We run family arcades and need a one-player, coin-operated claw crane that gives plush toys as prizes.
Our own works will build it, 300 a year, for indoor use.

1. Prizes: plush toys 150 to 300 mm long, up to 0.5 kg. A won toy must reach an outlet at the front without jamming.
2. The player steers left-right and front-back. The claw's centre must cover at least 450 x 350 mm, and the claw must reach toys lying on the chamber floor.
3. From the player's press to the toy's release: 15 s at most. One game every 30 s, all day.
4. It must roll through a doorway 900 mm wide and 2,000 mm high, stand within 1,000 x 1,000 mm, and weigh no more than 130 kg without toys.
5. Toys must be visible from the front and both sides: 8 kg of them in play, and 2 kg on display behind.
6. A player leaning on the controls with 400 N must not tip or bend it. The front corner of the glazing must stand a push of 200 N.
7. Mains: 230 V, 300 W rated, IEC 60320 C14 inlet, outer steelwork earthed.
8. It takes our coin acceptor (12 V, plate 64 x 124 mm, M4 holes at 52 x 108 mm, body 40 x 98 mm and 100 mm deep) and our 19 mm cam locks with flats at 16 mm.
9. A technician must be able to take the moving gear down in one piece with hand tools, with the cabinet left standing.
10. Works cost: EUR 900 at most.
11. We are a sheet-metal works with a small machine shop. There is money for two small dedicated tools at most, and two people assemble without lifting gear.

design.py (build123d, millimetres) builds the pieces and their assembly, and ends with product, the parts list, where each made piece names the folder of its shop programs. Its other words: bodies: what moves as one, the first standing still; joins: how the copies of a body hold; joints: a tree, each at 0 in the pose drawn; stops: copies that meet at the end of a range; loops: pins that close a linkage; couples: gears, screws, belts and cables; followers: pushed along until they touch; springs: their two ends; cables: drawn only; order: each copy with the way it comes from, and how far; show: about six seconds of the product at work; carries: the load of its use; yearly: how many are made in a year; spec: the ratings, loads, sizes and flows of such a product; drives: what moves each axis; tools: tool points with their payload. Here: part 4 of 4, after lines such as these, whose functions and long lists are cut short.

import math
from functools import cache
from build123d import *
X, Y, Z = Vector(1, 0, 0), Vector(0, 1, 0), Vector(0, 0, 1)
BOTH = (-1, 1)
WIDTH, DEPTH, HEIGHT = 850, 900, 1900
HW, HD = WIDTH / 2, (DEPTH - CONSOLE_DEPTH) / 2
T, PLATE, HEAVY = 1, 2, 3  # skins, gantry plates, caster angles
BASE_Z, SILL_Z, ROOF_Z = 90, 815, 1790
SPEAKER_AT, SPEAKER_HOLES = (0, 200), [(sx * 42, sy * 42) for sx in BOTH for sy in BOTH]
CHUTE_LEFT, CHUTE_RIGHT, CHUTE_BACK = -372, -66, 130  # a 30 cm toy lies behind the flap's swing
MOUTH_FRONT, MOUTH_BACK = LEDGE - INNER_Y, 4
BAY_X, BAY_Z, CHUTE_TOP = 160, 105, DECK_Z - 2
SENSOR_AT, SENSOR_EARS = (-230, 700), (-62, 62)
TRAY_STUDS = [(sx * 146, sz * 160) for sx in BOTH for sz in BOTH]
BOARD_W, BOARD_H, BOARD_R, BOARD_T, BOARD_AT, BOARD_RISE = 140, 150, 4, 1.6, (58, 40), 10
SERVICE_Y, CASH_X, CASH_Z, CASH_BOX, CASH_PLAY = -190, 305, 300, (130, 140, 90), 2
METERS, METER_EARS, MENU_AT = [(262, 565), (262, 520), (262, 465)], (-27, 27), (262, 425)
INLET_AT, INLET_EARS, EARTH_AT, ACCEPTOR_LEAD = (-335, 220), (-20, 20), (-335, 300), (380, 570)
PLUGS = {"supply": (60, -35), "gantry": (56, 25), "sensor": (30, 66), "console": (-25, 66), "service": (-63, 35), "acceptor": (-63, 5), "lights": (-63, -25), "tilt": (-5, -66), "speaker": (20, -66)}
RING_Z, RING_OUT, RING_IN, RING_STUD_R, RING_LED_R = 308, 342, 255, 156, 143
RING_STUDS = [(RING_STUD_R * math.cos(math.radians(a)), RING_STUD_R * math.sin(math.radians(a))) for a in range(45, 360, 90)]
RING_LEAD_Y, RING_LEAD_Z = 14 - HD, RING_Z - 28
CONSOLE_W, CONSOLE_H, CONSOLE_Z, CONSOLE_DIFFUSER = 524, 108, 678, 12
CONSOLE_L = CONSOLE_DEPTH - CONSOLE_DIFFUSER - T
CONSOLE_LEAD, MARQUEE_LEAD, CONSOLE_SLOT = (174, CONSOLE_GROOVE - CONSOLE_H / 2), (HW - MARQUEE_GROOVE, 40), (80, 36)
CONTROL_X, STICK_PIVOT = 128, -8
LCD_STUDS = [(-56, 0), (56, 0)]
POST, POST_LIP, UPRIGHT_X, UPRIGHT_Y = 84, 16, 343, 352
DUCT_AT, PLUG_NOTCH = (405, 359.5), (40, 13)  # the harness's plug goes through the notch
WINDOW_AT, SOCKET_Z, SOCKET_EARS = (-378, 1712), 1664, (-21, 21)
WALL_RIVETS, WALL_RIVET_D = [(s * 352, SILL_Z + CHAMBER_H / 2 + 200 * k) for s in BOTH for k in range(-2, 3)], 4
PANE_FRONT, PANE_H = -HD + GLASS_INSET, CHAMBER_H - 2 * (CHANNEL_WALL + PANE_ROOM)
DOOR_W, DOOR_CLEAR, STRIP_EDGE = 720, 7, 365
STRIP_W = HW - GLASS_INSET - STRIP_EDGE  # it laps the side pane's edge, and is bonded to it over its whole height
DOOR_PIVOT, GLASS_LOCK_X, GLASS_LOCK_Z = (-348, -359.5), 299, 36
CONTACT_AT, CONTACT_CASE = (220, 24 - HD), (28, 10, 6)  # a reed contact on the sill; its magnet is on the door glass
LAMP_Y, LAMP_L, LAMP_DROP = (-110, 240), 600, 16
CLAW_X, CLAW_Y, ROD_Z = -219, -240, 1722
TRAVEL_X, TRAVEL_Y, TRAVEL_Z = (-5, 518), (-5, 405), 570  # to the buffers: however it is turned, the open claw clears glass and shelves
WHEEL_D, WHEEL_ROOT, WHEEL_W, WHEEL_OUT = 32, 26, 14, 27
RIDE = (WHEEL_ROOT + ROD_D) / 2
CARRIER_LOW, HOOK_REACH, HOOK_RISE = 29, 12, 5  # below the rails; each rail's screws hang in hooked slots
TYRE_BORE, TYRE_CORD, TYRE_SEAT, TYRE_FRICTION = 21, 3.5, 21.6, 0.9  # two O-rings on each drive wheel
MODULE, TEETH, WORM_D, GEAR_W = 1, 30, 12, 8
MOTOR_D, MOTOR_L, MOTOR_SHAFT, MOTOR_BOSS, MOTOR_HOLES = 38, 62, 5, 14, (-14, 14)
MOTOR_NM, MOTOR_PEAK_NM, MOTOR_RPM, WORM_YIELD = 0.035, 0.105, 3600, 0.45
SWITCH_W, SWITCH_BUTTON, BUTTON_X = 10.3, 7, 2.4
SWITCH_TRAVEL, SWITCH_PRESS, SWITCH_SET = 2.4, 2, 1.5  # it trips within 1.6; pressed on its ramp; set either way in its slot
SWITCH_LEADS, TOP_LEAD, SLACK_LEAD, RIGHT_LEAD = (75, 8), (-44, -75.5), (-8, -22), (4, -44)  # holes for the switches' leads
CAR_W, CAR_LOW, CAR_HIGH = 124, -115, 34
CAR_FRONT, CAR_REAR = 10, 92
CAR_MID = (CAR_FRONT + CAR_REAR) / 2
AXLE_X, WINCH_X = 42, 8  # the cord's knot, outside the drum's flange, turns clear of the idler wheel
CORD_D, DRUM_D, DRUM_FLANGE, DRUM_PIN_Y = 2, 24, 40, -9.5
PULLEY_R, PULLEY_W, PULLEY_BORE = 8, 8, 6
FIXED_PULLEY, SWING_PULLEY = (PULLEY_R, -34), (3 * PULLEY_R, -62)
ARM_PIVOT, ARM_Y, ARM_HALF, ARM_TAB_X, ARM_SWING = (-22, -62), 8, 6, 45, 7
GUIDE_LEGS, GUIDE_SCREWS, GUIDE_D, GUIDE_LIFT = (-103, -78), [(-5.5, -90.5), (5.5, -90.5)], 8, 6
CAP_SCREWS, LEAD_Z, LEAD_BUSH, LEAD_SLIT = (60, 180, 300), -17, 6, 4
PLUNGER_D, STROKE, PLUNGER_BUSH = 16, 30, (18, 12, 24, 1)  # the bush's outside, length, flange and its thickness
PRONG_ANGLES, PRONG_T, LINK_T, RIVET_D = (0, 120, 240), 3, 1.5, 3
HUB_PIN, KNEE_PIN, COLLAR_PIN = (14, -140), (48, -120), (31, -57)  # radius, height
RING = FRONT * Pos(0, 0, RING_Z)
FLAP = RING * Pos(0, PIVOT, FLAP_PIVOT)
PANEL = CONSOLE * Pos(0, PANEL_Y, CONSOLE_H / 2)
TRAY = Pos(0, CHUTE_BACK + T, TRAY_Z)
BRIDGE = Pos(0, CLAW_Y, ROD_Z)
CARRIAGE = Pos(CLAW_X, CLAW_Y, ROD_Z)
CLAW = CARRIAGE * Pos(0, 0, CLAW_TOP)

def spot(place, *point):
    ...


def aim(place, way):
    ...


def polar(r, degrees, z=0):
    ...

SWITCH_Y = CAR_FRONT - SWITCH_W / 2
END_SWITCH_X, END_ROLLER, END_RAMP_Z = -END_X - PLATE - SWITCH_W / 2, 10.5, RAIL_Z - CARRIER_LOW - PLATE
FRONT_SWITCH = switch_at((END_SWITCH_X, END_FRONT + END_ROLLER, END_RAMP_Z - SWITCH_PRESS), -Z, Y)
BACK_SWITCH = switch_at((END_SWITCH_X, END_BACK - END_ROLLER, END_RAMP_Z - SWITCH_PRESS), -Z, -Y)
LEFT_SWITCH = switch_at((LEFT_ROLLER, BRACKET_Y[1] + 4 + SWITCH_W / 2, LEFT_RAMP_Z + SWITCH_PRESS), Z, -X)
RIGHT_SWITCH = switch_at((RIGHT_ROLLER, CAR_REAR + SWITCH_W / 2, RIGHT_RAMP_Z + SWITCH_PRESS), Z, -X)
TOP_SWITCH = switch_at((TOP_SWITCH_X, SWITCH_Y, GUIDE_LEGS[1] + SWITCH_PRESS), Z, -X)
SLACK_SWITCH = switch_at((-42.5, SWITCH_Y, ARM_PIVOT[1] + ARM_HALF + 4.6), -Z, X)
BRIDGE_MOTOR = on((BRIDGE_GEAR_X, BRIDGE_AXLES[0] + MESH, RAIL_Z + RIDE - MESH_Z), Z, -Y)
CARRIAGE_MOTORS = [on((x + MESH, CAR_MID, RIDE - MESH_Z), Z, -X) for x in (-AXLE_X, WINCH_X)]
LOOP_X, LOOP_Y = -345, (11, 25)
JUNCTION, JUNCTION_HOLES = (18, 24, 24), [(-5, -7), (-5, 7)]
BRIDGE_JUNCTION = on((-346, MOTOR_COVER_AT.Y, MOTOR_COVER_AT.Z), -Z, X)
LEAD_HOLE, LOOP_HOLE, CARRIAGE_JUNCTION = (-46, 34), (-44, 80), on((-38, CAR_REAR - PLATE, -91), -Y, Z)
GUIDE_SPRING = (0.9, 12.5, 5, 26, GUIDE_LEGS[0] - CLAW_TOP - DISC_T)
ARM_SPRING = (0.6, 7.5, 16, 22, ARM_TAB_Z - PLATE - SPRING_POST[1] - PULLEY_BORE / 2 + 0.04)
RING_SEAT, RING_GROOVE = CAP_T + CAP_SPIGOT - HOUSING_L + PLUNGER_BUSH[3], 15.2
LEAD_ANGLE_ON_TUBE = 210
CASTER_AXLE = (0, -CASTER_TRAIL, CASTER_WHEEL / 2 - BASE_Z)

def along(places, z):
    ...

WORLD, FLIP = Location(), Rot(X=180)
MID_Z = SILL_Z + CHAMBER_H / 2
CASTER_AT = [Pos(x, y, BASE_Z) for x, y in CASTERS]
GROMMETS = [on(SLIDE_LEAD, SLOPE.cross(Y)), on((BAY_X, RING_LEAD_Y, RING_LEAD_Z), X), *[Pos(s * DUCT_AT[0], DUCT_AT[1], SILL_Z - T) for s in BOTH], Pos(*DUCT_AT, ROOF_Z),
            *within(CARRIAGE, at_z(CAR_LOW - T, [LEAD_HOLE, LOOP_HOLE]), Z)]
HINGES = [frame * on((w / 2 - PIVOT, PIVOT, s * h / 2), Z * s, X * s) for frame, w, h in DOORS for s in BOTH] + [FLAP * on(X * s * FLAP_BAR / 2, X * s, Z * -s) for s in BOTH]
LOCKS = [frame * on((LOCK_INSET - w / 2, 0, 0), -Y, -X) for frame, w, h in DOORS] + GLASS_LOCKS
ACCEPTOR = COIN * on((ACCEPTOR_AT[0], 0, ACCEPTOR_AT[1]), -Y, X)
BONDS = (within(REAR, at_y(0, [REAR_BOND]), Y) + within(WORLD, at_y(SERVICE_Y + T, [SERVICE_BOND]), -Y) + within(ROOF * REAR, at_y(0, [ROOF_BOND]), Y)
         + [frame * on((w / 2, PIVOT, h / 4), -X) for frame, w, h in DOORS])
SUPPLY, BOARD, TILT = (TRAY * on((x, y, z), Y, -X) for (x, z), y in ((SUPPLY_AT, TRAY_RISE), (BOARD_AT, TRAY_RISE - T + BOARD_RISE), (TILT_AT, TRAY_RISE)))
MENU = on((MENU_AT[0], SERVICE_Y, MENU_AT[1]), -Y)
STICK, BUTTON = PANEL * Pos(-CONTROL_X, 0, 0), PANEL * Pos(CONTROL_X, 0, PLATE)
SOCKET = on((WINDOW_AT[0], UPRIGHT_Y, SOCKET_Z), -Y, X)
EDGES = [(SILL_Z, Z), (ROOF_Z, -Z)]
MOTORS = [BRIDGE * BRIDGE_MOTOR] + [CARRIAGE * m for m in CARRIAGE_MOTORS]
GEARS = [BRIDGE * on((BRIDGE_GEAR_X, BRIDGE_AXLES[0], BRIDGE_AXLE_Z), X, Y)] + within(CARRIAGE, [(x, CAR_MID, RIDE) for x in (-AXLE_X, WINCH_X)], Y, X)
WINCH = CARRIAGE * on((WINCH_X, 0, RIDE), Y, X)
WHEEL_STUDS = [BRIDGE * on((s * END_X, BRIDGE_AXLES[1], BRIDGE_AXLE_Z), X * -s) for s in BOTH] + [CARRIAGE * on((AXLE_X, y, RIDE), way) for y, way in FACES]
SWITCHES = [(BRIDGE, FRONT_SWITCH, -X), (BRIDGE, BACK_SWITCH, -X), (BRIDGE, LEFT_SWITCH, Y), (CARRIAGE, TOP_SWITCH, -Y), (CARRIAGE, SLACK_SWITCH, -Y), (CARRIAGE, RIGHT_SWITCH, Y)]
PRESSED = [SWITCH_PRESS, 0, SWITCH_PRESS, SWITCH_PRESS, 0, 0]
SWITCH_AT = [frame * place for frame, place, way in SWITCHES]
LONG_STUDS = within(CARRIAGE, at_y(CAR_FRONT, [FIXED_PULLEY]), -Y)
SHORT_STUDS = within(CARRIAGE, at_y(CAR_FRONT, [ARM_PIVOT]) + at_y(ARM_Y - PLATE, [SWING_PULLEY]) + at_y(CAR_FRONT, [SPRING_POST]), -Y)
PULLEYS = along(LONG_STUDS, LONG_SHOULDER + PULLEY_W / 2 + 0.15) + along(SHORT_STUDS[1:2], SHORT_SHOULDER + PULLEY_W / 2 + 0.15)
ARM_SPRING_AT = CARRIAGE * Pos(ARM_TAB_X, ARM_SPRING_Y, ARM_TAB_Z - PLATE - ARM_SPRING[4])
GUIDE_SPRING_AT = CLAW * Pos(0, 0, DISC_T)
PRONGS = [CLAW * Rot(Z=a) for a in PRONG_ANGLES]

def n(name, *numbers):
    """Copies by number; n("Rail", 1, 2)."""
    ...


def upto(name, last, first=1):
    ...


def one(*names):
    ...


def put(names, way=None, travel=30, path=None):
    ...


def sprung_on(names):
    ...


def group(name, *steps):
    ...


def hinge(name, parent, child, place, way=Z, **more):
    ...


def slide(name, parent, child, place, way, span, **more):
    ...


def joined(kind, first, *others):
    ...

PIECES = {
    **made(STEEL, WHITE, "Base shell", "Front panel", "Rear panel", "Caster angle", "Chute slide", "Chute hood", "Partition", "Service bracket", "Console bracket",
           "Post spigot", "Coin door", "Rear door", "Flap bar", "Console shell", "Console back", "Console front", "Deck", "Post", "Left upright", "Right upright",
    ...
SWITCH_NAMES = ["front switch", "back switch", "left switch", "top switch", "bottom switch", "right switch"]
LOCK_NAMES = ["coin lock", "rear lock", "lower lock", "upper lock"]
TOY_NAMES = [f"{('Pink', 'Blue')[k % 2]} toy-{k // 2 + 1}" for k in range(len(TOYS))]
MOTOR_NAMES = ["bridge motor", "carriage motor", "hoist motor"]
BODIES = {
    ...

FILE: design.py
    **{f"link {k}": n("Link", 2 * k - 1, 2 * k) + n("Link rivet", k, k + 3) for k in (1, 2, 3)},
    "coin door": one("Coin door", "Coin acceptor", "Lock body", "Lock nut") + upto("Acceptor screw", 4) + upto("Acceptor nut", 4) + ["Bond stud-4", "Bond nut-4"],
    "rear door": ["Rear door-1", "Lock body-2", "Lock nut-2", "Bond stud-5", "Bond nut-5"],
    "glass door": one("Door glass", "Door magnet", "Lower pivot shoe", "Upper pivot shoe") + n("Lock body", 3, 4) + n("Lock nut", 3, 4) + upto("Lock plate", 2) + upto("Lock washer", 2) + upto("Shoe screw", 4),
    **{name: [f"Lock plug-{k}", f"Lock tongue-{k}", f"Tongue screw-{k}"] for k, name in enumerate(LOCK_NAMES, 1)},
    "flap": one("Flap bar", "Prize flap") + upto("Flap screw", 2),
    "joystick": one("Joystick lever", "Joystick knob"), "button": one("Button cap"), "menu": one("Menu cap"),
    **{f"caster fork {k}": n("Caster fork", k) for k in range(1, 5)},
    **{f"caster wheel {k}": n("Caster wheel", k) for k in range(1, 5)},
}

# Sheet is MIG-stitched or spot-welded; acrylic, LED strips, the door contact and its magnet are taped; the glazing is bedded in silicone, and its corners are bonded with clear structural silicone.
# Every machine screw of the gantry, the claw and the lock tongues is set with threadlocker.
JOINS = [
    *joined("weld", "Base shell-1", "Front panel-1", "Rear panel-1", "Partition-1", "Service bracket-1", *n("Caster angle", 1, 2)),
    *joined("weld", "Partition-1", "Chute slide-1", "Chute hood-1"), ["Chute slide-1", "Chute hood-1", "weld"], *joined("weld", "Service bracket-1", *upto("Box guide", 2)),
    *joined("weld", "Front panel-1", *n("Hinge lug", 1, 2, 5, 6), *n("Door strike", 1, 3), "Console bracket-1", "Chute hood-1", "Chute slide-1"),
    *joined("weld", "Rear panel-1", *n("Hinge lug", 3, 4), "Door strike-2", *n("Post spigot", 1, 2)),
    *joined("weld", "Console shell-1", "Console back-1", "Console front-1"), ["Post-1", "Left upright-1", "weld"], ["Post-2", "Right upright-1", "weld"],
    *joined("weld", "Roof shell-1", "Roof front-1", "Roof back-1", "Rail carrier-1", "Rear rail carrier-1", *n("Lamp rail", 1, 2), *n("Post spigot", 3, 4)),
    *[[f"Post spigot-{(k + 1) // 2}" if k < 9 else "Console back-1", f"Clinch nut-{k}", "press"] for k in range(1, 13)],
    *[[sheet, f"Bond stud-{k}", "press"] for k, sheet in enumerate(one("Rear panel", "Service bracket", "Roof back", "Coin door", "Rear door"), 1)], *joined("press", "Base shell-1", *upto("Speaker stud", 4)),
    *joined("press", "Partition-1", *upto("Partition stud", 6)), *joined("press", "Electrics tray-1", *upto("Standoff", 4)), ["Rear panel-1", "Earth stud-1", "press"],
    *joined("weld", "Ring face-1", *upto("Ring stud", 4)), *joined("weld", "Console face-1", *upto("Console stud", 3)), *joined("weld", "Marquee face-1", *upto("Marquee stud", 4)),
    *joined("weld", "Control panel-1", *upto("Panel stud", 10)), ["Front panel-1", "Pivot socket-1", "press"], ["Roof front-1", "Pivot socket-2", "press"],
    *joined("glue", "Front panel-1", *n("Ring LED strip", 1, 2)), ["Console diffuser-1", "Console LED strip-1", "glue"], ["Marquee diffuser-1", "Marquee LED strip-1", "glue"],
    ["Front panel-1", "Door contact-1", "glue"], ["Door glass-1", "Door magnet-1", "glue"],
    ["Header-1", "Sign-1", "glue"], ["Front cover-1", "Badge-1", "glue"], ["Right end plate-1", "Carriage buffer-1", "glue"], ["Motor bracket-1", "Carriage buffer-2", "glue"],
    *joined("glue", "Base shell-1", *n("Side channel", 1, 3)), *joined("glue", "Roof shell-1", *n("Side channel", 2, 4)),
    *joined("glue", "Front panel-1", *n("Strip channel", 1, 3)), *joined("glue", "Roof front-1", *n("Strip channel", 2, 4)),
    *[j for k in (1, 2) for j in (
        [f"Post-{k}", f"Post channel-{k}", "glue"], *joined("glue", f"Side pane-{k}", f"Side header-{k}", f"Post channel-{k}", *n("Side channel", 2 * k - 1, 2 * k)),
        *joined("glue", f"Front strip-{k}", f"Side pane-{k}", *n("Strip channel", 2 * k - 1, 2 * k)),
        [f"Left shelf bracket-{k}", "Left upright-1", "rests"], [f"Right shelf bracket-{k}", "Right upright-1", "rests"],
        *joined("rests", f"Shelf-{k}", f"Left shelf bracket-{k}", f"Right shelf bracket-{k}"), *joined("press", f"Rail-{k}", *n("Rail buffer", 2 * k - 1, 2 * k)))],
    *[[toy, "Deck-1" if k > 7 else f"Shelf-{k // 4 + 1}", "rests"] for k, toy in enumerate(TOY_NAMES)],
    ["Cash box-1", "Service bracket-1", "rests"], ["Gantry plug-1", "Gantry socket-1", "press"],
    *joined("press", "Motor channel-1", *upto("Channel nut", 6)), *joined("press", "Carriage front plate-1", *upto("Plate nut", 4), *upto("Stop nut", 2)),
    *joined("press", "Motor bracket-1", *upto("Bracket nut", 2), *upto("Cover nut", 2)), *joined("press", "Right end plate-1", *upto("Keeper nut", 2)),
    *[[f"Caster angle-{(k + 7) // 8}", f"Caster nut-{k}", "press"] for k in range(1, 17)], *[[f"Drive wheel-{(k + 1) // 2}", f"Tyre-{k}", "press"] for k in range(1, 9)],
    ["Top cap-1", "Pole washer-1", "glue"], ["Bottom cap-1", "Plunger bush-1", "press"], ["Claw tube-1", "Lead bush-1", "press"],
    ["Left end plate-1", "Shaft bush-1", "press"], ["Right end plate-1", "Shaft bush-2", "press"], ["Swing arm-1", "Arm hub-1", "press"], ["Cord guide-1", "Guide striker-1", "press"],
    *joined("press", "Motor bracket-1", *n("Dowel pin", 1, 2)), *joined("press", "Motor channel-1", *n("Dowel pin", 3, 4)),
    *joined("press", "Carriage front plate-1", *n("Shaft bush", 3, 4)), *joined("press", "Carriage rear plate-1", *n("Shaft bush", 5, 6)),
    *joined("press", "Bridge shaft-1", "Hub pin-1", *n("Wheel pin", 1, 2)), *joined("press", "Carriage axle-1", "Hub pin-2", *n("Wheel pin", 3, 4)), *joined("press", "Winch shaft-1", *n("Hub pin", 3, 4)),
]

CORD_R = (DRUM_D + CORD_D) / 2
PAY_OUT = math.radians(CORD_R)  # mm of cord for a degree of the drum

JOINTS = [
    slide("bridge", "frame", "bridge", BRIDGE, Y, TRAVEL_Y),
    slide("carriage", "bridge", "carriage", CARRIAGE, X, TRAVEL_X),
    {"name": "hoist", "type": "cord", "on": "carriage", "moves": "claw", "at": list(spot(CLAW, 0, 0, 40)), "axis": [0, 0, -1], "range": [-GUIDE_LIFT, TRAVEL_Z]},
    slide("grip", "claw", "plunger", CLAW * Pos(0, 0, RING_SEAT), Z, (0, STROKE)),
    hinge("bridge axle", "bridge", "bridge axle", GEARS[0]),
    hinge("carriage axle", "carriage", "carriage axle", GEARS[1]),
    hinge("drum", "carriage", "drum", WINCH, range=[-GUIDE_LIFT / PAY_OUT, TRAVEL_Z / PAY_OUT]),
    *[hinge(name, parent, name, place) for name, parent, place in zip(MOTOR_NAMES, ("bridge", "carriage", "carriage"), MOTORS)],
    *[hinge(f"idler {k}", "bridge" if k < 3 else "carriage", f"idler {k}", place) for k, place in enumerate(along(WHEEL_STUDS, WHEEL_OUT), 1)],
    hinge("swing arm", "carriage", "swing arm", SHORT_STUDS[0] * Pos(0, 0, 6), -Z, range=[0, ARM_SWING], holds_by="load"),
    hinge("fixed pulley", "carriage", "fixed pulley", PULLEYS[0]), hinge("swing pulley", "swing arm", "swing pulley", PULLEYS[1]),
    slide("cord guide", "carriage", "cord guide", CLAW * Pos(0, 0, 30), Z, (0, GUIDE_LIFT)),
    *[slide(name, "bridge" if k < 3 else "carriage", name, place * Pos(BUTTON_X, 0, 0), -Y, (-pressed, SWITCH_TRAVEL - pressed))
      for k, (name, place, pressed) in enumerate(zip(SWITCH_NAMES, SWITCH_AT, PRESSED))],
    *[hinge(f"prong {k}", "plunger", f"prong {k}", p * Pos(HUB_PIN[0], 0, HUB_PIN[1]), Y) for k, p in enumerate(PRONGS, 1)],
    *[hinge(f"link {k}", "claw", f"link {k}", p * Pos(COLLAR_PIN[0], 0, COLLAR_PIN[1]), Y) for k, p in enumerate(PRONGS, 1)],
    hinge("coin door", "frame", "coin door", HINGES[1], range=[0, 97], after={"coin lock": 90}),
    hinge("rear door", "frame", "rear door", HINGES[3], range=[0, 97], after={"rear lock": 90}),
    hinge("glass door", "frame", "glass door", Pos(*DOOR_PIVOT, SILL_Z), -Z, range=[0, 123], after={"lower lock": 90, "upper lock": 90}),
    *[hinge(name, parent, name, place, range=[0, 90], holds_by=[f"Lock body-{k}", f"Lock plug-{k}"])
      for k, (name, parent, place) in enumerate(zip(LOCK_NAMES, ("coin door", "rear door", "glass door", "glass door"), LOCKS), 1)],
    hinge("flap", "frame", "flap", FLAP, X, range=[0, 109], holds_by="hand"),
    {"name": "joystick", "type": "ball", "on": "frame", "moves": "joystick", "at": list(spot(STICK, 0, 0, STICK_PIVOT)), "axis": [0, 0, 1], "range": [-8, 8], "holds_by": "hand"},  # it and the buttons return by their own springs
    slide("button", "frame", "button", BUTTON, -Z, (0, 3), holds_by="hand"), slide("menu", "frame", "menu", MENU, -Z, (0, 2), holds_by="hand"),
    *[hinge(f"caster swivel {k}", "frame", f"caster fork {k}", c) for k, c in enumerate(CASTER_AT, 1)],
    *[hinge(f"caster wheel {k}", f"caster fork {k}", f"caster wheel {k}", c * Pos(*CASTER_AXLE), X) for k, c in enumerate(CASTER_AT, 1)],
]

RADIAL = [polar(1, a) for a in CAP_SCREWS]
TANGENT = [polar(1, a + 90) for a in PRONG_ANGLES]


def up_the_chute(start):
    """The way out of the prize bay."""
    middle = (CHUTE_LEFT + CHUTE_RIGHT) / 2
    return [Y * 100, Vector(-100 - start.X, 0, RING_Z - start.Z), Vector(middle + 100, 0, 207), Z * 500]


def hang(first, door_name, door_path, way_out, rise=()):
    """A door or flap between its lugs: washers, pins and clips."""
    steps = [put(door_name, path=door_path)]
    for k in (first, first + 1):
        place = HINGES[k - 1]
        out = way_out(place.position)
        steps += [put(f"Hinge washer-{k}", path=out), put(f"Hinge pin-{k}", path=[aim(place, -Z) * 12, *rise, *out]), put(f"Hinge clip-{k}", aim(place, -X), 12)]
    return steps


def past_the_shelf(start):
    """The way out from behind the coin door."""
    return [Y * 80, -X * 40, Y * (320 if start.Z < CASH_Z else 10), Z * 700]


def spigot(k, way):
    return [group(f"spigot {k}", put(f"Post spigot-{k}"), put(n("Clinch nut", 2 * k - 1, 2 * k), -Y)), put(f"@spigot {k}", way)]


def motor(k):
    out = aim(MOTORS[k - 1], X)
    return [put([f"Motor-{k}", f"Motor shaft-{k}"], -Z, 50), put(n("Motor screw", 2 * k - 1, 2 * k), Z), put(f"Worm-{k}", Z, 40), put(f"Worm screw-{k}", out, 8)]


def switch(k):
    way = SWITCHES[k - 1][2]
    return [put([f"Microswitch-{k}", f"Switch button-{k}"], way), put(f"Nut plate-{k}", -way, 10), put(n("Switch screw", 2 * k - 1, 2 * k), way)]


def wheel_stud(k):
    out = aim(WHEEL_STUDS[k - 1], Z)
    return [put(f"Wheel stud-{k}", out), put(f"Wheel stud screw-{k}", -out)]


def idler(k):
    return [put(f"Idler wheel-{k}", aim(WHEEL_STUDS[k - 1], Z)), put(f"Large clip-{k}", aim(WHEEL_STUDS[k - 1], -X), 12)]


def small_clip(k):
    return put(f"Small clip-{k}", aim((LONG_STUDS + SHORT_STUDS)[k - 1], -X), 8)


ORDER = [
    group("partition", put("Partition-1"), put(upto("Partition stud", 6), -Y), put("Chute slide-1", -Y), put("Chute hood-1", -Y)),
    group("front", put("Front panel-1"), put(n("Hinge lug", 1, 2, 5, 6) + n("Door strike", 1, 3), Y), put("Console bracket-1", path=[-Z * 30, Y * 70])),
    group("rear", put("Rear panel-1"), put(n("Hinge lug", 3, 4) + ["Door strike-2"], -Y), put(["Earth stud-1", "Bond stud-1"], Y)),
    *[group(f"angle {k}", put(f"Caster angle-{k}"), put(upto("Caster nut", 8 * k, 8 * k - 7), Z)) for k in (1, 2)], group("service", put("Service bracket-1"), put(upto("Box guide", 2), Z), put("Bond stud-2", Y)),
    put("Base shell-1"), put(upto("Speaker stud", 4), -Z), put("@angle 1", Z), put("@angle 2", Z), put("@partition", -Y, 540), put("@service", -Y, 200),
    put("@front", -Y, 80), put("@rear", Y, 80), *spigot(1, Z), *spigot(2, Z),
    put("Grommet-1", aim(GROMMETS[0], Z), 10), put("Grommet-2", X, 10), put(n("Grommet", 3, 4), -Z, 10),
    *[put([f"Caster plate-{k}", f"Caster fork-{k}", f"Caster wheel-{k}"], -Z) for k in range(1, 5)], put(upto("Caster bolt", 16), -Z, 15),
    put("Speaker-1", Z), put(upto("Speaker nut", 4), Z), put("Mains inlet-1", Y, 70), put(upto("Inlet screw", 2), Y), put("Earth nut-1", -Y), put("Bond nut-1", path=[-Y * 70, Z * 450]), put("Bond nut-2", path=[-Y * 60, -X * 80, -Y * 200]),
    group("electrics", put("Electrics tray-1"), put(upto("Standoff", 4), -Y), put("Power supply-1", Y), put(upto("Supply screw", 4), -Y), put("Main board-1", Y), put(upto("Board screw", 4), Y),
          put("Tilt switch-1", Y), put(upto("Tilt screw", 2), Y)),
    put("@electrics", Y, 260), put("Prize sensor-1", Y), put(upto("Partition nut", 6), Y),
    put(n("Counter", 1, 2) + ["Voltmeter-1"], -Y, 60), put(upto("Meter screw", 6), -Y), put(one("Menu button", "Menu cap"), -Y), put("Menu nut-1", path=[Y * 70, Z * 450]), put("Cash box-1", -Y, 200),
    put(upto("Ring LED strip", 2), -Y),
    group("ring", put("Ring face-1"), put(upto("Ring stud", 4), Y), put("Ring diffuser-1", Y)), put("@ring", -Y),
    *[put(f"Ring nut-{k}", path=[Y * 30, (-0.7 * x, 0, -0.7 * z), -Y * 80]) for k, (x, z) in enumerate(RING_STUDS, 1)],
    group("flap", put("Flap bar-1"), put("Prize flap-1", Y), put(upto("Flap screw", 2), Y)), *hang(5, "@flap", up_the_chute(RING.position), up_the_chute, [Z * 20]),
    group("controls", put("Control panel-1"), put(upto("Panel stud", 10), -Z), put(one("Joystick base", "Joystick lever"), -Z, 60), put("LCD-1", -Z), put(upto("Panel nut", 6), -Z),
          put("Joystick knob-1", Z), put(one("Button bezel", "Button cap"), Z, 60), put("Button nut-1", -Z, 60)),
    group("console light", put("Console face-1"), put(upto("Console stud", 3), Y), put("Console diffuser-1", Y), put("Console LED strip-1", Y)),
    group("console back", put("Console back-1"), put(upto("Clinch nut", 12, 9), -Y)),
    group("console", put("Console shell-1"), put("Console front-1", -Y), put("@console back", Y), put("@console light", -Y), put(upto("Console nut", 3), Y),
          put("@controls", Z, 60), put(upto("Panel nut", 10, 7), path=[-Z * 45, Y * 170])),
    put("@console", -Y), put(upto("Console bolt", 4), path=[Y * 120, X * 40, Z * 250]),
    group("coin door", put("Coin door-1"), put("Bond stud-4", X), put("Bond nut-4", -X), put("Coin acceptor-1", -Y, 120), put(upto("Acceptor screw", 4), -Y), put(upto("Acceptor nut", 4), Y), put(one("Lock body", "Lock plug"), -Y), put("Lock nut-1", Y)),
    *hang(1, "@coin door", [-Y * 130], past_the_shelf), *[put(name, path=[Y * 10, Z * 30, Y * 50, Z * 450]) for name in one("Lock tongue", "Tongue screw")],
    group("rear door", put("Rear door-1"), put("Bond stud-5", -X), put("Bond nut-5", X)), *hang(3, "@rear door", [Y * 40], lambda start: [-Y * 80, Z * 700]),
    put(["Lock body-2", "Lock plug-2"], Y), *[put(f"{name}-2", path=[-Y * 80, Z * 450]) for name in ("Lock nut", "Lock tongue", "Tongue screw")],
    put("Deck-1", Z, 60), put(upto("Deck screw", 6), Z), put(upto("Chute guard", 2), Z), put(upto("Guard screw", 4), Z),

    group("left post", put("Post-1"), put("Left upright-1", X), put("Gantry socket-1", -Y), put(upto("Socket screw", 2), -Y)), group("right post", put("Post-2"), put("Right upright-1", -X)),
    put("@left post", Z, 90), put("@right post", Z, 90), put(upto("Post screw", 4), Y),

    group("motors", put("Motor channel-1"), put(upto("Channel nut", 3), Y, 10), put(upto("Channel nut", 6, 4), -Y, 10), *motor(2), *motor(3)),
    group("axle", put("Carriage axle-1"), put("Worm wheel-2", Y, 90), put("Hub pin-2", Z)),
    group("winch", put("Winch shaft-1"), put("Worm wheel-3", Y, 60), put("Hub pin-3", Z)),
    group("arm", put("Swing arm-1"), put("Arm hub-1", -Y), put("Short stud-2", -Y), put("Stud screw-3", Y), put("Pulley-2", -Y), small_clip(3)),
    group("rear plate", put("Carriage rear plate-1"), put(n("Shaft bush", 5, 6), Y), *wheel_stud(4), put("Junction block-2", -Y), put(n("Junction screw", 3, 4), Y), put("Plate grommet-1", Y), *switch(6)),
    group("carriage", put("Carriage front plate-1"), put(upto("Plate nut", 4) + upto("Stop nut", 2), Y),
          put(n("Shaft bush", 3, 4) + n("Plate grommet", 3, 4), -Y), *wheel_stud(3), put(n("Short stud", 1, 3) + ["Long stud-1"], -Y), put(n("Stud screw", 1, 2, 4), Y),
          put(upto("Arm stop", 2), -Y), put("Guide bracket-1", -Y), put(upto("Guide screw", 2), -Y), put("Pulley-1", -Y), small_clip(1), put("@arm", -Y), small_clip(2), *switch(4), *switch(5), put("Arm spring-1", -Y),
          put("@axle", Y, 60), put("@winch", Y, 60), put("@motors", path=[X * 3, -Z * 8, Y * 100]), put("Dowel pin-3", -Y, 10), put(upto("Spacer", 2), Y), put("Keeper-2", -Y), put(n("Keeper screw", 3, 4) + upto("Plate screw", 3), -Y),
          put("@rear plate", Y, 50), put("Dowel pin-4", Y, 10), put("Keeper-3", Y), put(n("Keeper screw", 5, 6) + upto("Plate screw", 6, 4), Y), put("Large clip-5", -X, 12),
          put("Drive wheel-3", -Y, 40), put("Drive wheel-4", Y, 40), put(n("Wheel pin", 3, 4), Z), sprung_on(upto("Tyre", 8, 5)), put("Drum-1", -Y, 40), put("Hub pin-4", Z), *idler(3), *idler(4),
          put("Belly cover-1", -Z, 160), put(n("Grommet", 6, 7), -Z, 10), put(n("Belly screw", 1, 2), -X), put("Side cover-1", X), put(n("Belly screw", 3, 4), X),
          put("Guide spring-1", -Z), put("Cord guide-1", -Z, 55), put("Guide striker-1", path=[Z * 5, -Y * 30]), put("Large clip-6", -X, 12), put("Front cover-1", -Y, 40), put(upto("Cover screw", 2), -Y, 40), put("Badge-1", -Y)),
    group("bridge axle", put("Bridge shaft-1"), put("Worm wheel-1", -X, 80), put("Drive wheel-1", -X, 50), put("Drive wheel-2", X, 50), put(["Hub pin-1"] + n("Wheel pin", 1, 2), Z), sprung_on(upto("Tyre", 4))),
    group("bridge drive", put("Motor bracket-1"), put(upto("Bracket nut", 2), X, 10), put(upto("Cover nut", 2), Z), put("Junction block-1", -Z), put(upto("Junction screw", 2), Z), *motor(1), *switch(3), put("Carriage buffer-2", X)),
    group("right end", put("Right end plate-1"), put(upto("Keeper nut", 2), X), put("Shaft bush-2", -X), put("Keeper-1", -X), put(n("Keeper screw", 1, 2), -X), *wheel_stud(2), *idler(2), put("Carriage buffer-1", -X)),
    group("gantry", put("Left end plate-1"), put(["Shaft bush-1", "Plate grommet-2"], X), *wheel_stud(1), *idler(1), *switch(1), *switch(2), put(upto("Cross rod", 2), X), put(n("Rod screw", 1, 2), -X), put("@bridge axle", X),
          put("@bridge drive", path=[Y * 3, -Z * 130]), put(n("Dowel pin", 1, 2), -X, 15), put(upto("Bracket screw", 2), -X), put("Motor cover-1", -Z, 90), put(upto("Motor cover screw", 2), -Z, 90),
          put("@carriage", X, 680), put("@right end", X, 50), put(n("Rod screw", 3, 4), X), put(upto("Rail", 2), Y, 220), put(n("Rail buffer", 1, 3), -Y), put(n("Rail buffer", 2, 4), Y),
          put(n("Rail screw", 1, 3), -Y, 15), put(n("Rail screw", 2, 4), Y, 15)),
    group("marquee", put("Marquee face-1"), put(upto("Marquee stud", 4), Y), put("Marquee diffuser-1", Y), put("Marquee LED strip-1", Y)),
    group("roof back", put("Roof back-1"), put("Bond stud-3", Y)),
    group("roof", put("Roof shell-1"), put(upto("Lamp rail", 2), -Z), put("Rail carrier-1", -Y, 120), put("Rear rail carrier-1", Y, 100), put("Roof front-1", -Y, 50), put("@roof back", Y, 50), *spigot(3, -Z), *spigot(4, -Z),
          put("Bond nut-3", path=[-Y * 70, -X * 60, -Z * 150]), put("Grommet-5", Z, 10), put(upto("LED bar", 2), -Z), put(upto("Lamp screw", 4), -Z), put("@marquee", -Y), put(upto("Marquee nut", 4), Y),
          put("@gantry", path=[Z * HOOK_RISE, X * HOOK_REACH, -Z * 100])),
    put("@roof", Z, 320), put(upto("Post screw", 8, 5), Y), put("Gantry plug-1", -Z, 20),

    group("plunger", put("Plunger-1"), sprung_on(["Retaining ring-1"])),
    group("top cap", put("Top cap-1"), put("Pole washer-1", -Z)), group("bottom cap", put("Bottom cap-1"), put("Plunger bush-1", Z)),
    group("claw", put("Claw tube-1"), put("Claw collar-1", Z, 70), *[put(f"Collar screw-{k}", way, 10) for k, way in enumerate(RADIAL, 1)], put("@bottom cap", -Z),
          put("Coil-1", Z, 100), put("Lead bush-1", polar(1, LEAD_ANGLE_ON_TUBE), 10), put("@plunger", Z, 140), put("Coil cushion-1", Z), put("@top cap", Z),
          *[put(n("Cap screw", k, k + 3), way, 10) for k, way in enumerate(RADIAL, 1)], put("Claw hub-1", -Z), put("Hub screw-1", -Z),
          *[step for k, way in enumerate(TANGENT, 1) for step in (
              put(f"Prong-{k}", polar(1, PRONG_ANGLES[k - 1])), put(f"Hub rivet-{k}", way, 15), put(f"Link-{2 * k - 1}", -way, 10), put(f"Link-{2 * k}", way, 10), put(n("Link rivet", k, k + 3), way, 10))]),
    put("@claw", path=[-Z * 20, -Y * 260]),

    put("Rear wall-1", Y), put(upto("Wall rivet", len(WALL_RIVETS)), Y),
    put(upto("Left shelf bracket", 2) + upto("Right shelf bracket", 2), path=[Z * 7, -Y * 20]), put(upto("Shelf", 2), path=[Z * 8, -Y * 100]),
    put(TOY_NAMES[:8], -Y, 100), put(TOY_NAMES[8:], Z),
    put(["Pivot socket-1", "Lower pivot shoe-1"], Z), put(["Pivot socket-2", "Upper pivot shoe-1"], -Z), put("Door glass-1", path=[X * 85, -Y * 40]), put(upto("Shoe screw", 4), Y, 40),
    *[put(f"{name}-{k}", way, 20) for k, (z, way) in enumerate(EDGES, 1) for name in ("Door stop", "Stop screw")],
    put("Door magnet-1", Y, 20), put("Door contact-1", Z, 20),
    put(upto("Lock plate", 2), -Y), *[put([f"Lock body-{k}", f"Lock plug-{k}"], -Y) for k in (3, 4)], *[put(f"Lock washer-{k}", path=[Y * 25, way * 60, X * 200]) for k, (z, way) in enumerate(EDGES, 1)],
    put(n("Lock nut", 3, 4), Y, 15), put("Lock tongue-3", path=[Y * 2.5, Z * 20]), put("Lock tongue-4", path=[Y * 2.5, -Z * 20]), put(n("Tongue screw", 3, 4), Y, 15),
    group("header", put("Header-1"), put("Sign-1", -Y)), put("@header", path=[Y * 2, -Z * 30, X * 850]), put(upto("Header screw", 3), Y, 15),
    put(n("Side channel", 1, 2), -X), put(n("Side channel", 3, 4), X), put("Post channel-1", -X), put("Post channel-2", X),
    *[step for k, s in enumerate(BOTH, 1) for step in (
        group(f"side pane {k}", put(f"Side pane-{k}"), put(f"Side header-{k}", X * -s)), put(f"@side pane {k}", -Y, 680),
        group(f"strip {k}", put(f"Front strip-{k}"), put(f"Strip channel-{2 * k - 1}", -Z), put(f"Strip channel-{2 * k}", Z)), put(f"@strip {k}", -Y))],
]

# ---------------------------------------------------------------- wiring


def trail(start, *moves):
    """Corner points: each move sets one or more of x, y and z anew."""
    points = [Vector(start)]
    for move in moves:
        points.append(Vector(*(move.get(axis, value) for axis, value in zip("xyz", points[-1]))))
    return points


def run(body, d, corners, place=WORLD):
    """A cable's stations along a trail, with every corner bent at three and a half diameters."""
    ways = [(b - a).normalized() for a, b in zip(corners, corners[1:])]
    stations = [(corners[0], ways[0])]
    for corner, u, v in zip(corners[1:], ways, ways[1:]):
        r, half = 3.5 * d, math.radians(u.get_angle(v)) / 2
        stations += [(corner - u * r * math.tan(half), u), (corner + (v - u).normalized() * r * (1 / math.cos(half) - 1), (u + v).normalized()), (corner + v * r * math.tan(half), v)]
    return [[body, list(spot(place, *p)), list(aim(place, way))] for p, way in stations + [(corners[-1], ways[-1])]]


def cable(d, colour, *runs):
    """Each run is a body, a trail and, on the gantry, its place; between two runs the cable hangs free."""
    return {"d": d, "finish": colour, "through": [station for body, *way in runs for station in run(body, d, *way)]}


def harness(d, colour, plug, offset, *moves, then=()):
    """A lead from one of the main board's plugs."""
    x, y = PLUGS[plug]
    start = spot(BOARD, x + offset * (abs(y) > 60), y + offset * (abs(y) < 60), BOARD_T)
    return cable(d, colour, ("frame", trail(start, *moves)), *then)


def to(point):
    return dict(zip("xyz", point))


BLACK, RED, GREY_LEAD = "black rubber", "red plastic", "grey plastic"
CORE, TWIN, MULTI = 1.3, 3.6, 4.5  # one wire; two cores in a sheath; three to five
EARTH_WIRE, BOND_TIPS = (2.5, "#9acd32 plastic"), [spot(bond, 0, 0, 10) for bond in BONDS]
POLES = [(RED, -1), (BLACK, 1)]
PASSAGE_X, CONSOLE_Y, INLET_Y = BAY_X + 40, PANEL.position.Y, HD - 55
TERMINALS = [spot(SUPPLY, x, -90, 36) for x in (33, -32)]
DUCT_X, DUCT_Y = DUCT_AT
JUNCTION_Y, JUNCTION_Z = spot(CARRIAGE_JUNCTION, 0, 0, JUNCTION[2]).Y, spot(BRIDGE_JUNCTION, 0, 0, JUNCTION[2]).Z
LOOP_LOW = -370  # the loop is long enough for the carriage's whole travel
UNDER_SLIDE = spot(GROMMETS[0], 0, 0, 40)
LAMP_Z = HEIGHT - T - LAMP_DROP - 10


def off_tray(y):
    return dict(y=CHUTE_BACK + y)


def console_lead(d, colour, k, *moves):
    z = CONSOLE_Z - 12 + 6 * k
    return harness(d, colour, "console", 8 * k - 12, off_tray(55), dict(z=z), dict(x=PASSAGE_X), dict(y=50 - HD), dict(x=0), dict(y=CONSOLE_Y), *moves)


def switch_tag(place, s):
    return spot(place, 29, 2.5 * s - 5.7, 0)


def motor_tag(place, s):
    return spot(place, 0, s * 13.3, -MOTOR_L - 5)


def bridge_switch_lead(k, colour, s, *moves):
    return cable(CORE, colour, ("bridge", trail(spot(BRIDGE_JUNCTION, 1 + 2.5 * k, -JUNCTION[1] / 2, 16 - s), dict(y=36 + s), dict(z=SWITCH_LEADS[1] + s), *moves), BRIDGE))


def carriage_lead(colour, x, z, *moves):
    return cable(CORE, colour, ("carriage", trail((x, JUNCTION_Y, z), *moves), CARRIAGE))


def coiled_lead():
    """It hangs in a bight from the carriage to the claw: 200 of coil, which stretches to three times that as the claw goes down."""
    d, r, pitch, top, low = TWIN, 11, 4.4, CAR_LOW - 24, -215
    start, end = Vector(*LEAD_HOLE, low), polar(44, LEAD_ANGLE_ON_TUBE, low)
    across, bight = (end - start).normalized(), (end - start).length / 2
    down, turn = top - low, math.pi * bight

    def wire(s):
        """The wire's centre, s along the coil."""
        a = min(max(s - down, 0), turn) / bight
        out = -across * math.cos(a) - Z * math.sin(a)
        middle = start + across * bight + out * bight + Z * (max(down - s, 0) + max(s - down - turn, 0))
        return middle + out * r * math.cos(math.tau * s / pitch) + Z.cross(across) * r * math.sin(math.tau * s / pitch)

    steps = [k * pitch / 6 for k in range(6 * round(200 / pitch) + 1)]
    turns = [["carriage" if s < down + turn / 2 else "claw", list(spot(CARRIAGE, *wire(s))), list((wire(s + 0.01) - wire(s)).normalized())] for s in steps]
    inside = run("carriage", d, trail((start.X, JUNCTION_Y, CAR_LOW + 18), dict(y=start.Y), dict(z=CAR_LOW - 6)), CARRIAGE)
    tail = run("claw", d, trail(polar(44, LEAD_ANGLE_ON_TUBE, LEAD_Z - 15), dict(z=LEAD_Z), to(polar(16, LEAD_ANGLE_ON_TUBE, LEAD_Z))), CLAW)
    return {"d": d, "finish": BLACK, "through": inside + turns + tail}


def cord():
    """From the drum, under the swing arm's pulley, over the fixed one and down through the guide."""
    lap = lambda body, centre, angles, s: [[body, list(spot(CARRIAGE, centre[0] + p.X, 0, centre[1] + p.Y)), [-s * p.Y / PULLEY_R, 0, s * p.X / PULLEY_R]] for p in (polar(PULLEY_R, a) for a in angles)]
    plumb = lambda body, z: [body, list(spot(CLAW, 0, 0, z)), [0, 0, -1]]
    start = ["carriage", list(spot(CARRIAGE, WINCH_X + CORD_R, 0, RIDE)), [0, 0, -1]]
    laps = lap("carriage", SWING_PULLEY, range(0, -181, -30), -1) + lap("carriage", FIXED_PULLEY, range(0, 181, 30), 1)
    return {"d": CORD_D, "finish": "red fabric", "through": [start, *laps, plumb("carriage", 40), plumb("claw", -7)]}

# The inlet's two-pole switch and 5 A fuse feed the 350 W supply and cut every drive; the earth goes to a stud of its own on the welded base,
# from which both steel doors, the roof and the control panel are bonded. Ring terminals and cable ties are not drawn
#   48 V 7.3 A  from the supply to the board's J1; 6.3 A at most are drawn, with the coil full on and two motors starting
#               relay K1 (8 A at 60 V DC) feeds fuses F1 and F2; the glass door's reed contact (J5) carries its 12 V coil current, so the open door cuts claw and motors
#               claw coil (2.4 A): fuse F1, MOSFET Q1 with a flyback diode; J2, trunk, both loops and the coiled lead. It has 48 V for 0.4 s to close, 36 V at most
#               to lift and 30 V to carry: 16 W over a play of 25 s. The cut-out and the thermal fuse in its winding open if it is left on
#   24 V 5 A    from U1 behind fuse F2: bridge, carriage and hoist motors (0.8 A, 2.4 A peak, two at a time): H-bridges U6 to U8; J2, trunk and loops
#   24 V 3 A    from U4 behind fuse F3: lamps (1.8 A): MOSFET Q2; J7 to the roof and the ring, J3 to the console
#   12 V 3 A    from U3: coin acceptor (J6), prize sensor (J4), button lamp (J3), two counters (Q3 and Q4, J5)
#   5 V 3 A     from U2: controller U5, amplifier U9 and speaker (J8), LCD (J3), and the inputs: six limit switches (J2, trunk and loops),
#               joystick and button (J3), menu button (J5), tilt switch (J9)
# The voltmeter (J5) lies across the coil. The worms hold the axes, helped by the shorted motors while K1 is closed: there are no brakes and no encoders.
CABLES = [
    cord(), coiled_lead(),
    cable(6, BLACK, ("frame", trail((-INLET_AT[0], INLET_Y, INLET_AT[1] - 8), dict(y=TERMINALS[0].Y), dict(x=TERMINALS[0].X), to(TERMINALS[0])))),
    cable(*EARTH_WIRE, ("frame", trail((-INLET_AT[0], INLET_Y, INLET_AT[1] + 16), dict(y=INLET_Y - 20), dict(z=EARTH_AT[1]), dict(y=HD - 12)))),
    cable(*EARTH_WIRE, ("frame", trail(BOND_TIPS[0], dict(y=340), dict(x=-255), dict(z=500))), ("rear door", trail(BOND_TIPS[4] + (15, 0, -60), dict(z=BOND_TIPS[4].Z), to(BOND_TIPS[4])))),
    cable(*EARTH_WIRE, ("frame", trail(BOND_TIPS[1], dict(y=-320), dict(x=380), dict(z=440))), ("coin door", trail(BOND_TIPS[3] + (-15, 0, -60), dict(z=BOND_TIPS[3].Z), to(BOND_TIPS[3])))),
    cable(*EARTH_WIRE, ("frame", trail(BOND_TIPS[0], dict(y=340), dict(z=740), dict(x=DUCT_X), dict(y=DUCT_Y + 2), dict(z=BOND_TIPS[2].Z), dict(x=BOND_TIPS[2].X + 2)))),
    cable(*EARTH_WIRE, ("frame", trail(spot(TRAY, TRAY_STUDS[-1][0], 9, TRAY_STUDS[-1][1]), off_tray(40), dict(z=CONSOLE_Z + 12), dict(x=PASSAGE_X), dict(y=50 - HD), dict(x=0), dict(y=CONSOLE_Y),
                                       dict(x=LCD_STUDS[1][0]), dict(z=PANEL.position.Z - 10)))),
    harness(6, RED, "supply", 0, off_tray(105), dict(x=TERMINALS[1].X, z=320), dict(y=TERMINALS[1].Y), to(TERMINALS[1])),
    harness(7, GREY_LEAD, "gantry", 0, off_tray(100), dict(x=-DUCT_X), dict(y=DUCT_Y), dict(z=SILL_Z + 90), dict(x=7.6 - HW, y=UPRIGHT_Y + 5, z=SILL_Z + 150), dict(z=ROOF_Z - 25),
            dict(x=WINDOW_AT[0] + 10), dict(z=WINDOW_AT[1] + 14), dict(y=UPRIGHT_Y - 6, z=WINDOW_AT[1] - 18), dict(z=SOCKET_Z + 11)),
    console_lead(TWIN, RED, 0, dict(x=CONSOLE_LEAD[0]), dict(z=CONSOLE_Z + CONSOLE_LEAD[1]), dict(y=-HD - CONSOLE_L - 4)),
    console_lead(MULTI, GREY_LEAD, 1, dict(x=CONTROL_X), dict(z=BUTTON.position.Z - 46)),
    console_lead(MULTI, GREY_LEAD, 2, dict(x=14 - CONTROL_X), dict(z=STICK.position.Z - 36)),
    console_lead(MULTI, GREY_LEAD, 3, dict(x=34), dict(z=PANEL.position.Z - 10)),
    harness(TWIN, GREY_LEAD, "service", 8, off_tray(55), dict(x=MENU_AT[0], z=MENU_AT[1]), dict(y=SERVICE_Y + 20)),
    *[harness(TWIN, GREY_LEAD, "service", 2 - 5 * k, off_tray(55), dict(x=x, z=z), dict(y=SERVICE_Y + 45)) for k, (x, z) in enumerate(METERS)],
    harness(TWIN, GREY_LEAD, "service", -13, off_tray(62), dict(x=CONTACT_AT[0], z=SILL_Z - 115), dict(y=CONTACT_AT[1]), dict(z=SILL_Z)),
    harness(MULTI, GREY_LEAD, "acceptor", 0, off_tray(70), dict(x=ACCEPTOR_LEAD[0], z=ACCEPTOR_LEAD[1]), dict(y=SERVICE_Y - 25), dict(z=CASH_Z + 160),
            then=[("coin door", trail(spot(ACCEPTOR, 0, -58, -120), dict(z=ACCEPTOR.position.Z + 30), dict(y=100 - HD)))]),
    harness(MULTI, GREY_LEAD, "sensor", 0, off_tray(55), dict(z=SENSOR_AT[1] - 50), dict(x=SENSOR_AT[0]), dict(y=CHUTE_BACK + 9), dict(z=SENSOR_AT[1] - 22.5)),
    harness(TWIN, GREY_LEAD, "tilt", 0, off_tray(48), dict(z=TILT.position.Z + 15), dict(y=TILT.position.Y + 14)),
    harness(TWIN, RED, "speaker", 0, off_tray(72), dict(z=BASE_Z + 70), dict(x=SPEAKER_AT[0], y=SPEAKER_AT[1]), dict(z=BASE_Z + T + 42)),
    harness(TWIN, RED, "lights", 0, off_tray(80), dict(x=PASSAGE_X - 15), dict(z=RING_LEAD_Z), dict(y=RING_LEAD_Y), dict(x=RING_LED_R), dict(z=RING_Z), dict(y=-HD)),
    harness(TWIN, RED, "lights", -5, off_tray(130), dict(x=UNDER_SLIDE.X), dict(z=UNDER_SLIDE.Z), dict(y=RING_LEAD_Y), to(spot(GROMMETS[0], 0, 0, -20)),
            dict(x=-RING_LED_R, z=RING_Z), dict(y=-HD)),
    harness(TWIN, RED, "lights", 5, off_tray(120), dict(x=DUCT_X), dict(y=DUCT_Y - 1.4), dict(z=LAMP_Z - 28), dict(y=LAMP_Y[1]), dict(x=LAMP_L / 2 - 25), dict(z=LAMP_Z)),
    cable(TWIN, RED, ("frame", trail((LAMP_L / 2 - 40, LAMP_Y[1], LAMP_Z), dict(z=LAMP_Z - 18), dict(y=LAMP_Y[0]), dict(z=LAMP_Z)))),
    cable(TWIN, RED, ("frame", trail((LAMP_L / 2 - 25, LAMP_Y[0], LAMP_Z), dict(z=ROOF_Z + MARQUEE_LEAD[1]), dict(x=MARQUEE_LEAD[0]), dict(y=-HD - 4)))),

    cable(8, "chrome", ("frame", trail(spot(SOCKET, 0, -28, 6), dict(z=SOCKET_Z - 44))), ("bridge", trail((LOOP_X, LOOP_Y[1], -90), dict(z=JUNCTION_Z)), BRIDGE)),
    cable(7, BLACK, ("bridge", trail((LOOP_X, LOOP_Y[0], JUNCTION_Z), dict(z=LOOP_LOW)), BRIDGE),
          ("carriage", trail((-85, 68, LOOP_LOW), to((*LOOP_HOLE, -150)), dict(z=spot(CARRIAGE_JUNCTION, -JUNCTION[0] / 2, 0, 0).Z)), CARRIAGE)),
    *[cable(CORE, colour, ("bridge", trail(spot(BRIDGE_JUNCTION, 7.5, s, JUNCTION[2]), dict(z=-31 - s), dict(x=motor_tag(BRIDGE_MOTOR, s).X), to(motor_tag(BRIDGE_MOTOR, s))), BRIDGE)) for colour, s in POLES],
    *[cable(CORE, colour, ("carriage", trail((CARRIAGE_JUNCTION.position.X + JUNCTION[1] / 2, 78 + s, z + 1.5 * s), dict(x=m.position.X), dict(y=motor_tag(m, s).Y), to(motor_tag(m, s))), CARRIAGE))
      for m, z in zip(CARRIAGE_MOTORS, (-86, -93)) for colour, s in POLES],
    *[bridge_switch_lead(k, colour, s, dict(y=SWITCH_LEADS[0] + 3 * k + 1.5), dict(x=END_SWITCH_X + s), dict(z=switch_tag(place, s).Z), to(switch_tag(place, s) + X * s))
      for k, place in ((-1, FRONT_SWITCH), (0, BACK_SWITCH)) for colour, s in POLES],
    *[bridge_switch_lead(1, colour, s, dict(y=54 + s), dict(z=switch_tag(LEFT_SWITCH, s).Z), dict(y=switch_tag(LEFT_SWITCH, s).Y), to(switch_tag(LEFT_SWITCH, s))) for colour, s in POLES],
    *[carriage_lead(colour, TOP_LEAD[0], s - 85, dict(y=JUNCTION_Y - 8), dict(y=CAR_MID - 10, z=TOP_LEAD[1] + s), dict(y=-3), dict(x=s - 56), dict(y=SWITCH_Y, z=switch_tag(TOP_SWITCH, s).Z), to(switch_tag(TOP_SWITCH, s))) for colour, s in POLES],
    *[carriage_lead(colour, TOP_LEAD[0] - 4 + s, -85, dict(y=CAR_MID), dict(z=SLACK_LEAD[1] + s), dict(y=CAR_FRONT + 12), dict(x=SLACK_LEAD[0] + s), dict(y=SWITCH_Y),
                    dict(z=switch_tag(SLACK_SWITCH, s).Z), to(switch_tag(SLACK_SWITCH, s))) for colour, s in POLES],
    *[cable(CORE, colour, ("carriage", trail((CARRIAGE_JUNCTION.position.X + JUNCTION[1] / 2, 84, 1.5 * s - 86), dict(x=RIGHT_LEAD[0] + s), dict(z=RIGHT_LEAD[1]), dict(y=RIGHT_SWITCH.position.Y),
                                             dict(z=switch_tag(RIGHT_SWITCH, s).Z), to(switch_tag(RIGHT_SWITCH, s))), CARRIAGE)) for colour, s in POLES],
]

AXLE_NM, AXLE_PEAK_NM = (torque * TEETH * WORM_YIELD for torque in (MOTOR_NM, MOTOR_PEAK_NM))


def drive(joint, k, kg):
    """kg rest on the tyres, which slip before the motor stalls."""
    radius, grip = (TYRE_SEAT + 2 * TYRE_CORD) / 2 - 0.4, TYRE_FRICTION * 9.81 * kg
    rated, peak = (round(min(1000 * torque / radius, grip)) for torque in (AXLE_NM, AXLE_PEAK_NM))
    return {"joint": joint, "by": [f"Motor-{k}", f"Motor shaft-{k}"], "rated": rated, "peak": peak, "speed": round(MOTOR_RPM / TEETH / 60 * 2 * math.pi * radius)}


product = {
    "name": "Arcade claw crane",
    "yearly": 300,
    "pieces": PIECES,
    "bodies": BODIES,
    "joins": JOINS,
    "joints": JOINTS,
    "stops": [
        {"joint": "bridge", "at": TRAVEL_Y[0], "between": ["Drive wheel-1", "Rail buffer-1"]}, {"joint": "bridge", "at": TRAVEL_Y[1], "between": ["Idler wheel-1", "Rail buffer-2"]},
        {"joint": "carriage", "at": TRAVEL_X[0], "between": ["Belly cover-1", "Carriage buffer-2"]}, {"joint": "carriage", "at": TRAVEL_X[1], "between": ["Side cover-1", "Carriage buffer-1"]},
        {"joint": "grip", "at": 0, "between": ["Retaining ring-1", "Plunger bush-1"]}, {"joint": "grip", "at": STROKE, "between": ["Plunger-1", "Pole washer-1"]},
        {"joint": "swing arm", "at": 0, "between": ["Swing arm-1", "Arm stop-1"]}, {"joint": "swing arm", "at": ARM_SWING, "between": ["Swing arm-1", "Arm stop-2"]},
        {"joint": "cord guide", "at": 0, "between": ["Guide striker-1", "Guide bracket-1"]}, {"joint": "cord guide", "at": GUIDE_LIFT, "between": ["Cord guide-1", "Guide bracket-1"]},
        {"joint": "glass door", "at": 0, "between": ["Door glass-1", "Door stop-1"]},
        {"joint": "coin door", "at": 0, "between": ["Coin door-1", "Door strike-1"]}, {"joint": "rear door", "at": 0, "between": ["Rear door-1", "Door strike-2"]},
        {"joint": "flap", "at": 0, "between": ["Prize flap-1", "Door strike-3"]},
    ],
    "loops": [{"between": [f"prong {k}", f"link {k}"], "at": list(spot(p, KNEE_PIN[0], 0, KNEE_PIN[1])), "axis": list(aim(p, Y))} for k, p in enumerate(PRONGS, 1)],
    "couples": [
        {"follows": "bridge axle", "drive": "bridge", "between": ["Tyre-1", "Rail-1"], "friction": True},
        {"follows": "carriage axle", "drive": "carriage", "between": ["Tyre-5", "Cross rod-1"], "friction": True},
        *[{"follows": f"idler {k}", "drive": axis, "between": [f"Idler wheel-{k}", track], "friction": True}
          for k, axis, track in ((1, "bridge", "Rail-1"), (2, "bridge", "Rail-2"), (3, "carriage", "Cross rod-1"), (4, "carriage", "Cross rod-2"))],
        {"follows": "hoist", "drive": "drum", "ratio": PAY_OUT, "drum": "Drum-1"},  # the cord's second layer pays out 15% more, and it turns both pulleys
        *[{"follows": name, "drive": axle, "ratio": TEETH if k > 1 else -TEETH, "between": [f"Worm-{k}", f"Worm wheel-{k}"]}
          for k, (name, axle) in enumerate(zip(MOTOR_NAMES, ("bridge axle", "carriage axle", "drum")), 1)],
    ],
    "followers": [
        {"joint": "cord guide", "between": ["Cord guide-1", "Top cap-1"], "toward": -1},
        *[{"joint": name, "between": [f"Switch button-{k}", striker], "toward": -1}
          for k, (name, striker) in enumerate(zip(SWITCH_NAMES, ("Rail carrier-1", "Rear rail carrier-1", "Belly cover-1", "Guide striker-1", "Swing arm-1", "Right end plate-1")), 1)],
    ],
    "springs": [
        {"copy": "Guide spring-1", "from": ["cord guide", list(GUIDE_SPRING_AT.position)], "to": ["carriage", list(spot(GUIDE_SPRING_AT, 0, 0, GUIDE_SPRING[4]))]},
        {"copy": "Arm spring-1", "from": ["carriage", list(ARM_SPRING_AT.position)], "to": ["swing arm", list(spot(ARM_SPRING_AT, 0, 0, ARM_SPRING[4]))]},
    ],
    "cables": CABLES,
    "drives": [
        drive("bridge", 1, 3.6), drive("carriage", 2, 1.6),
        {"joint": "drum", "by": ["Motor-3", "Motor shaft-3"], "rated": round(AXLE_NM, 2), "peak": round(AXLE_PEAK_NM, 2), "speed": 6 * MOTOR_RPM / TEETH},
        {"joint": "grip", "by": ["Coil-1", "Plunger-1"], "rated": 15, "peak": 40, "speed": 100},  # 4200 ampere-turns at 48 V: from fully open, and over the last 5 mm; shut, it holds the rated pull at 30 V
    ],
    "carries": [{"on": ["Deck-1"], "newtons": 80}, *[{"on": [shelf], "newtons": 10} for shelf in upto("Shelf", 2)],  # the prizes
                {"on": upto("Rail", 2), "newtons": 135}, {"on": ["Control panel-1"], "newtons": 400}],
    "tools": [{"on": "Claw hub-1", "at": list(spot(CLAW, 0, 0, -200)), "payload_kg": 0.5}],
    "order": ORDER,
    "show": [
        {"move": {"carriage": 370, "bridge": 385}, "seconds": 1.2},
        {"move": {"drum": 540 / PAY_OUT}, "seconds": 1.2},
        {"move": {"grip": STROKE}, "seconds": 0.4},
        {"move": {"drum": 0}, "seconds": 1.2},
        {"move": {"carriage": 0, "bridge": (MOUTH_FRONT + MOUTH_BACK) / 2 - CLAW_Y}, "seconds": 1.2},  # it lets go over the middle of the chute
        {"move": {"grip": 0}, "seconds": 0.4},
        {"move": {"bridge": 0}, "seconds": 0.4},
    ],
    "spec": {"size": [WIDTH, DEPTH, HEIGHT], "grams": 105000, "volts": 230, "watts": 300,
             "loads": [{"on": "Front strip-2", "newtons": 200, "way": [0, 1, 0], "at": [STRIP_EDGE + STRIP_W / 2, PANE_FRONT, MID_Z]}]},  # a push on the glass corner
}
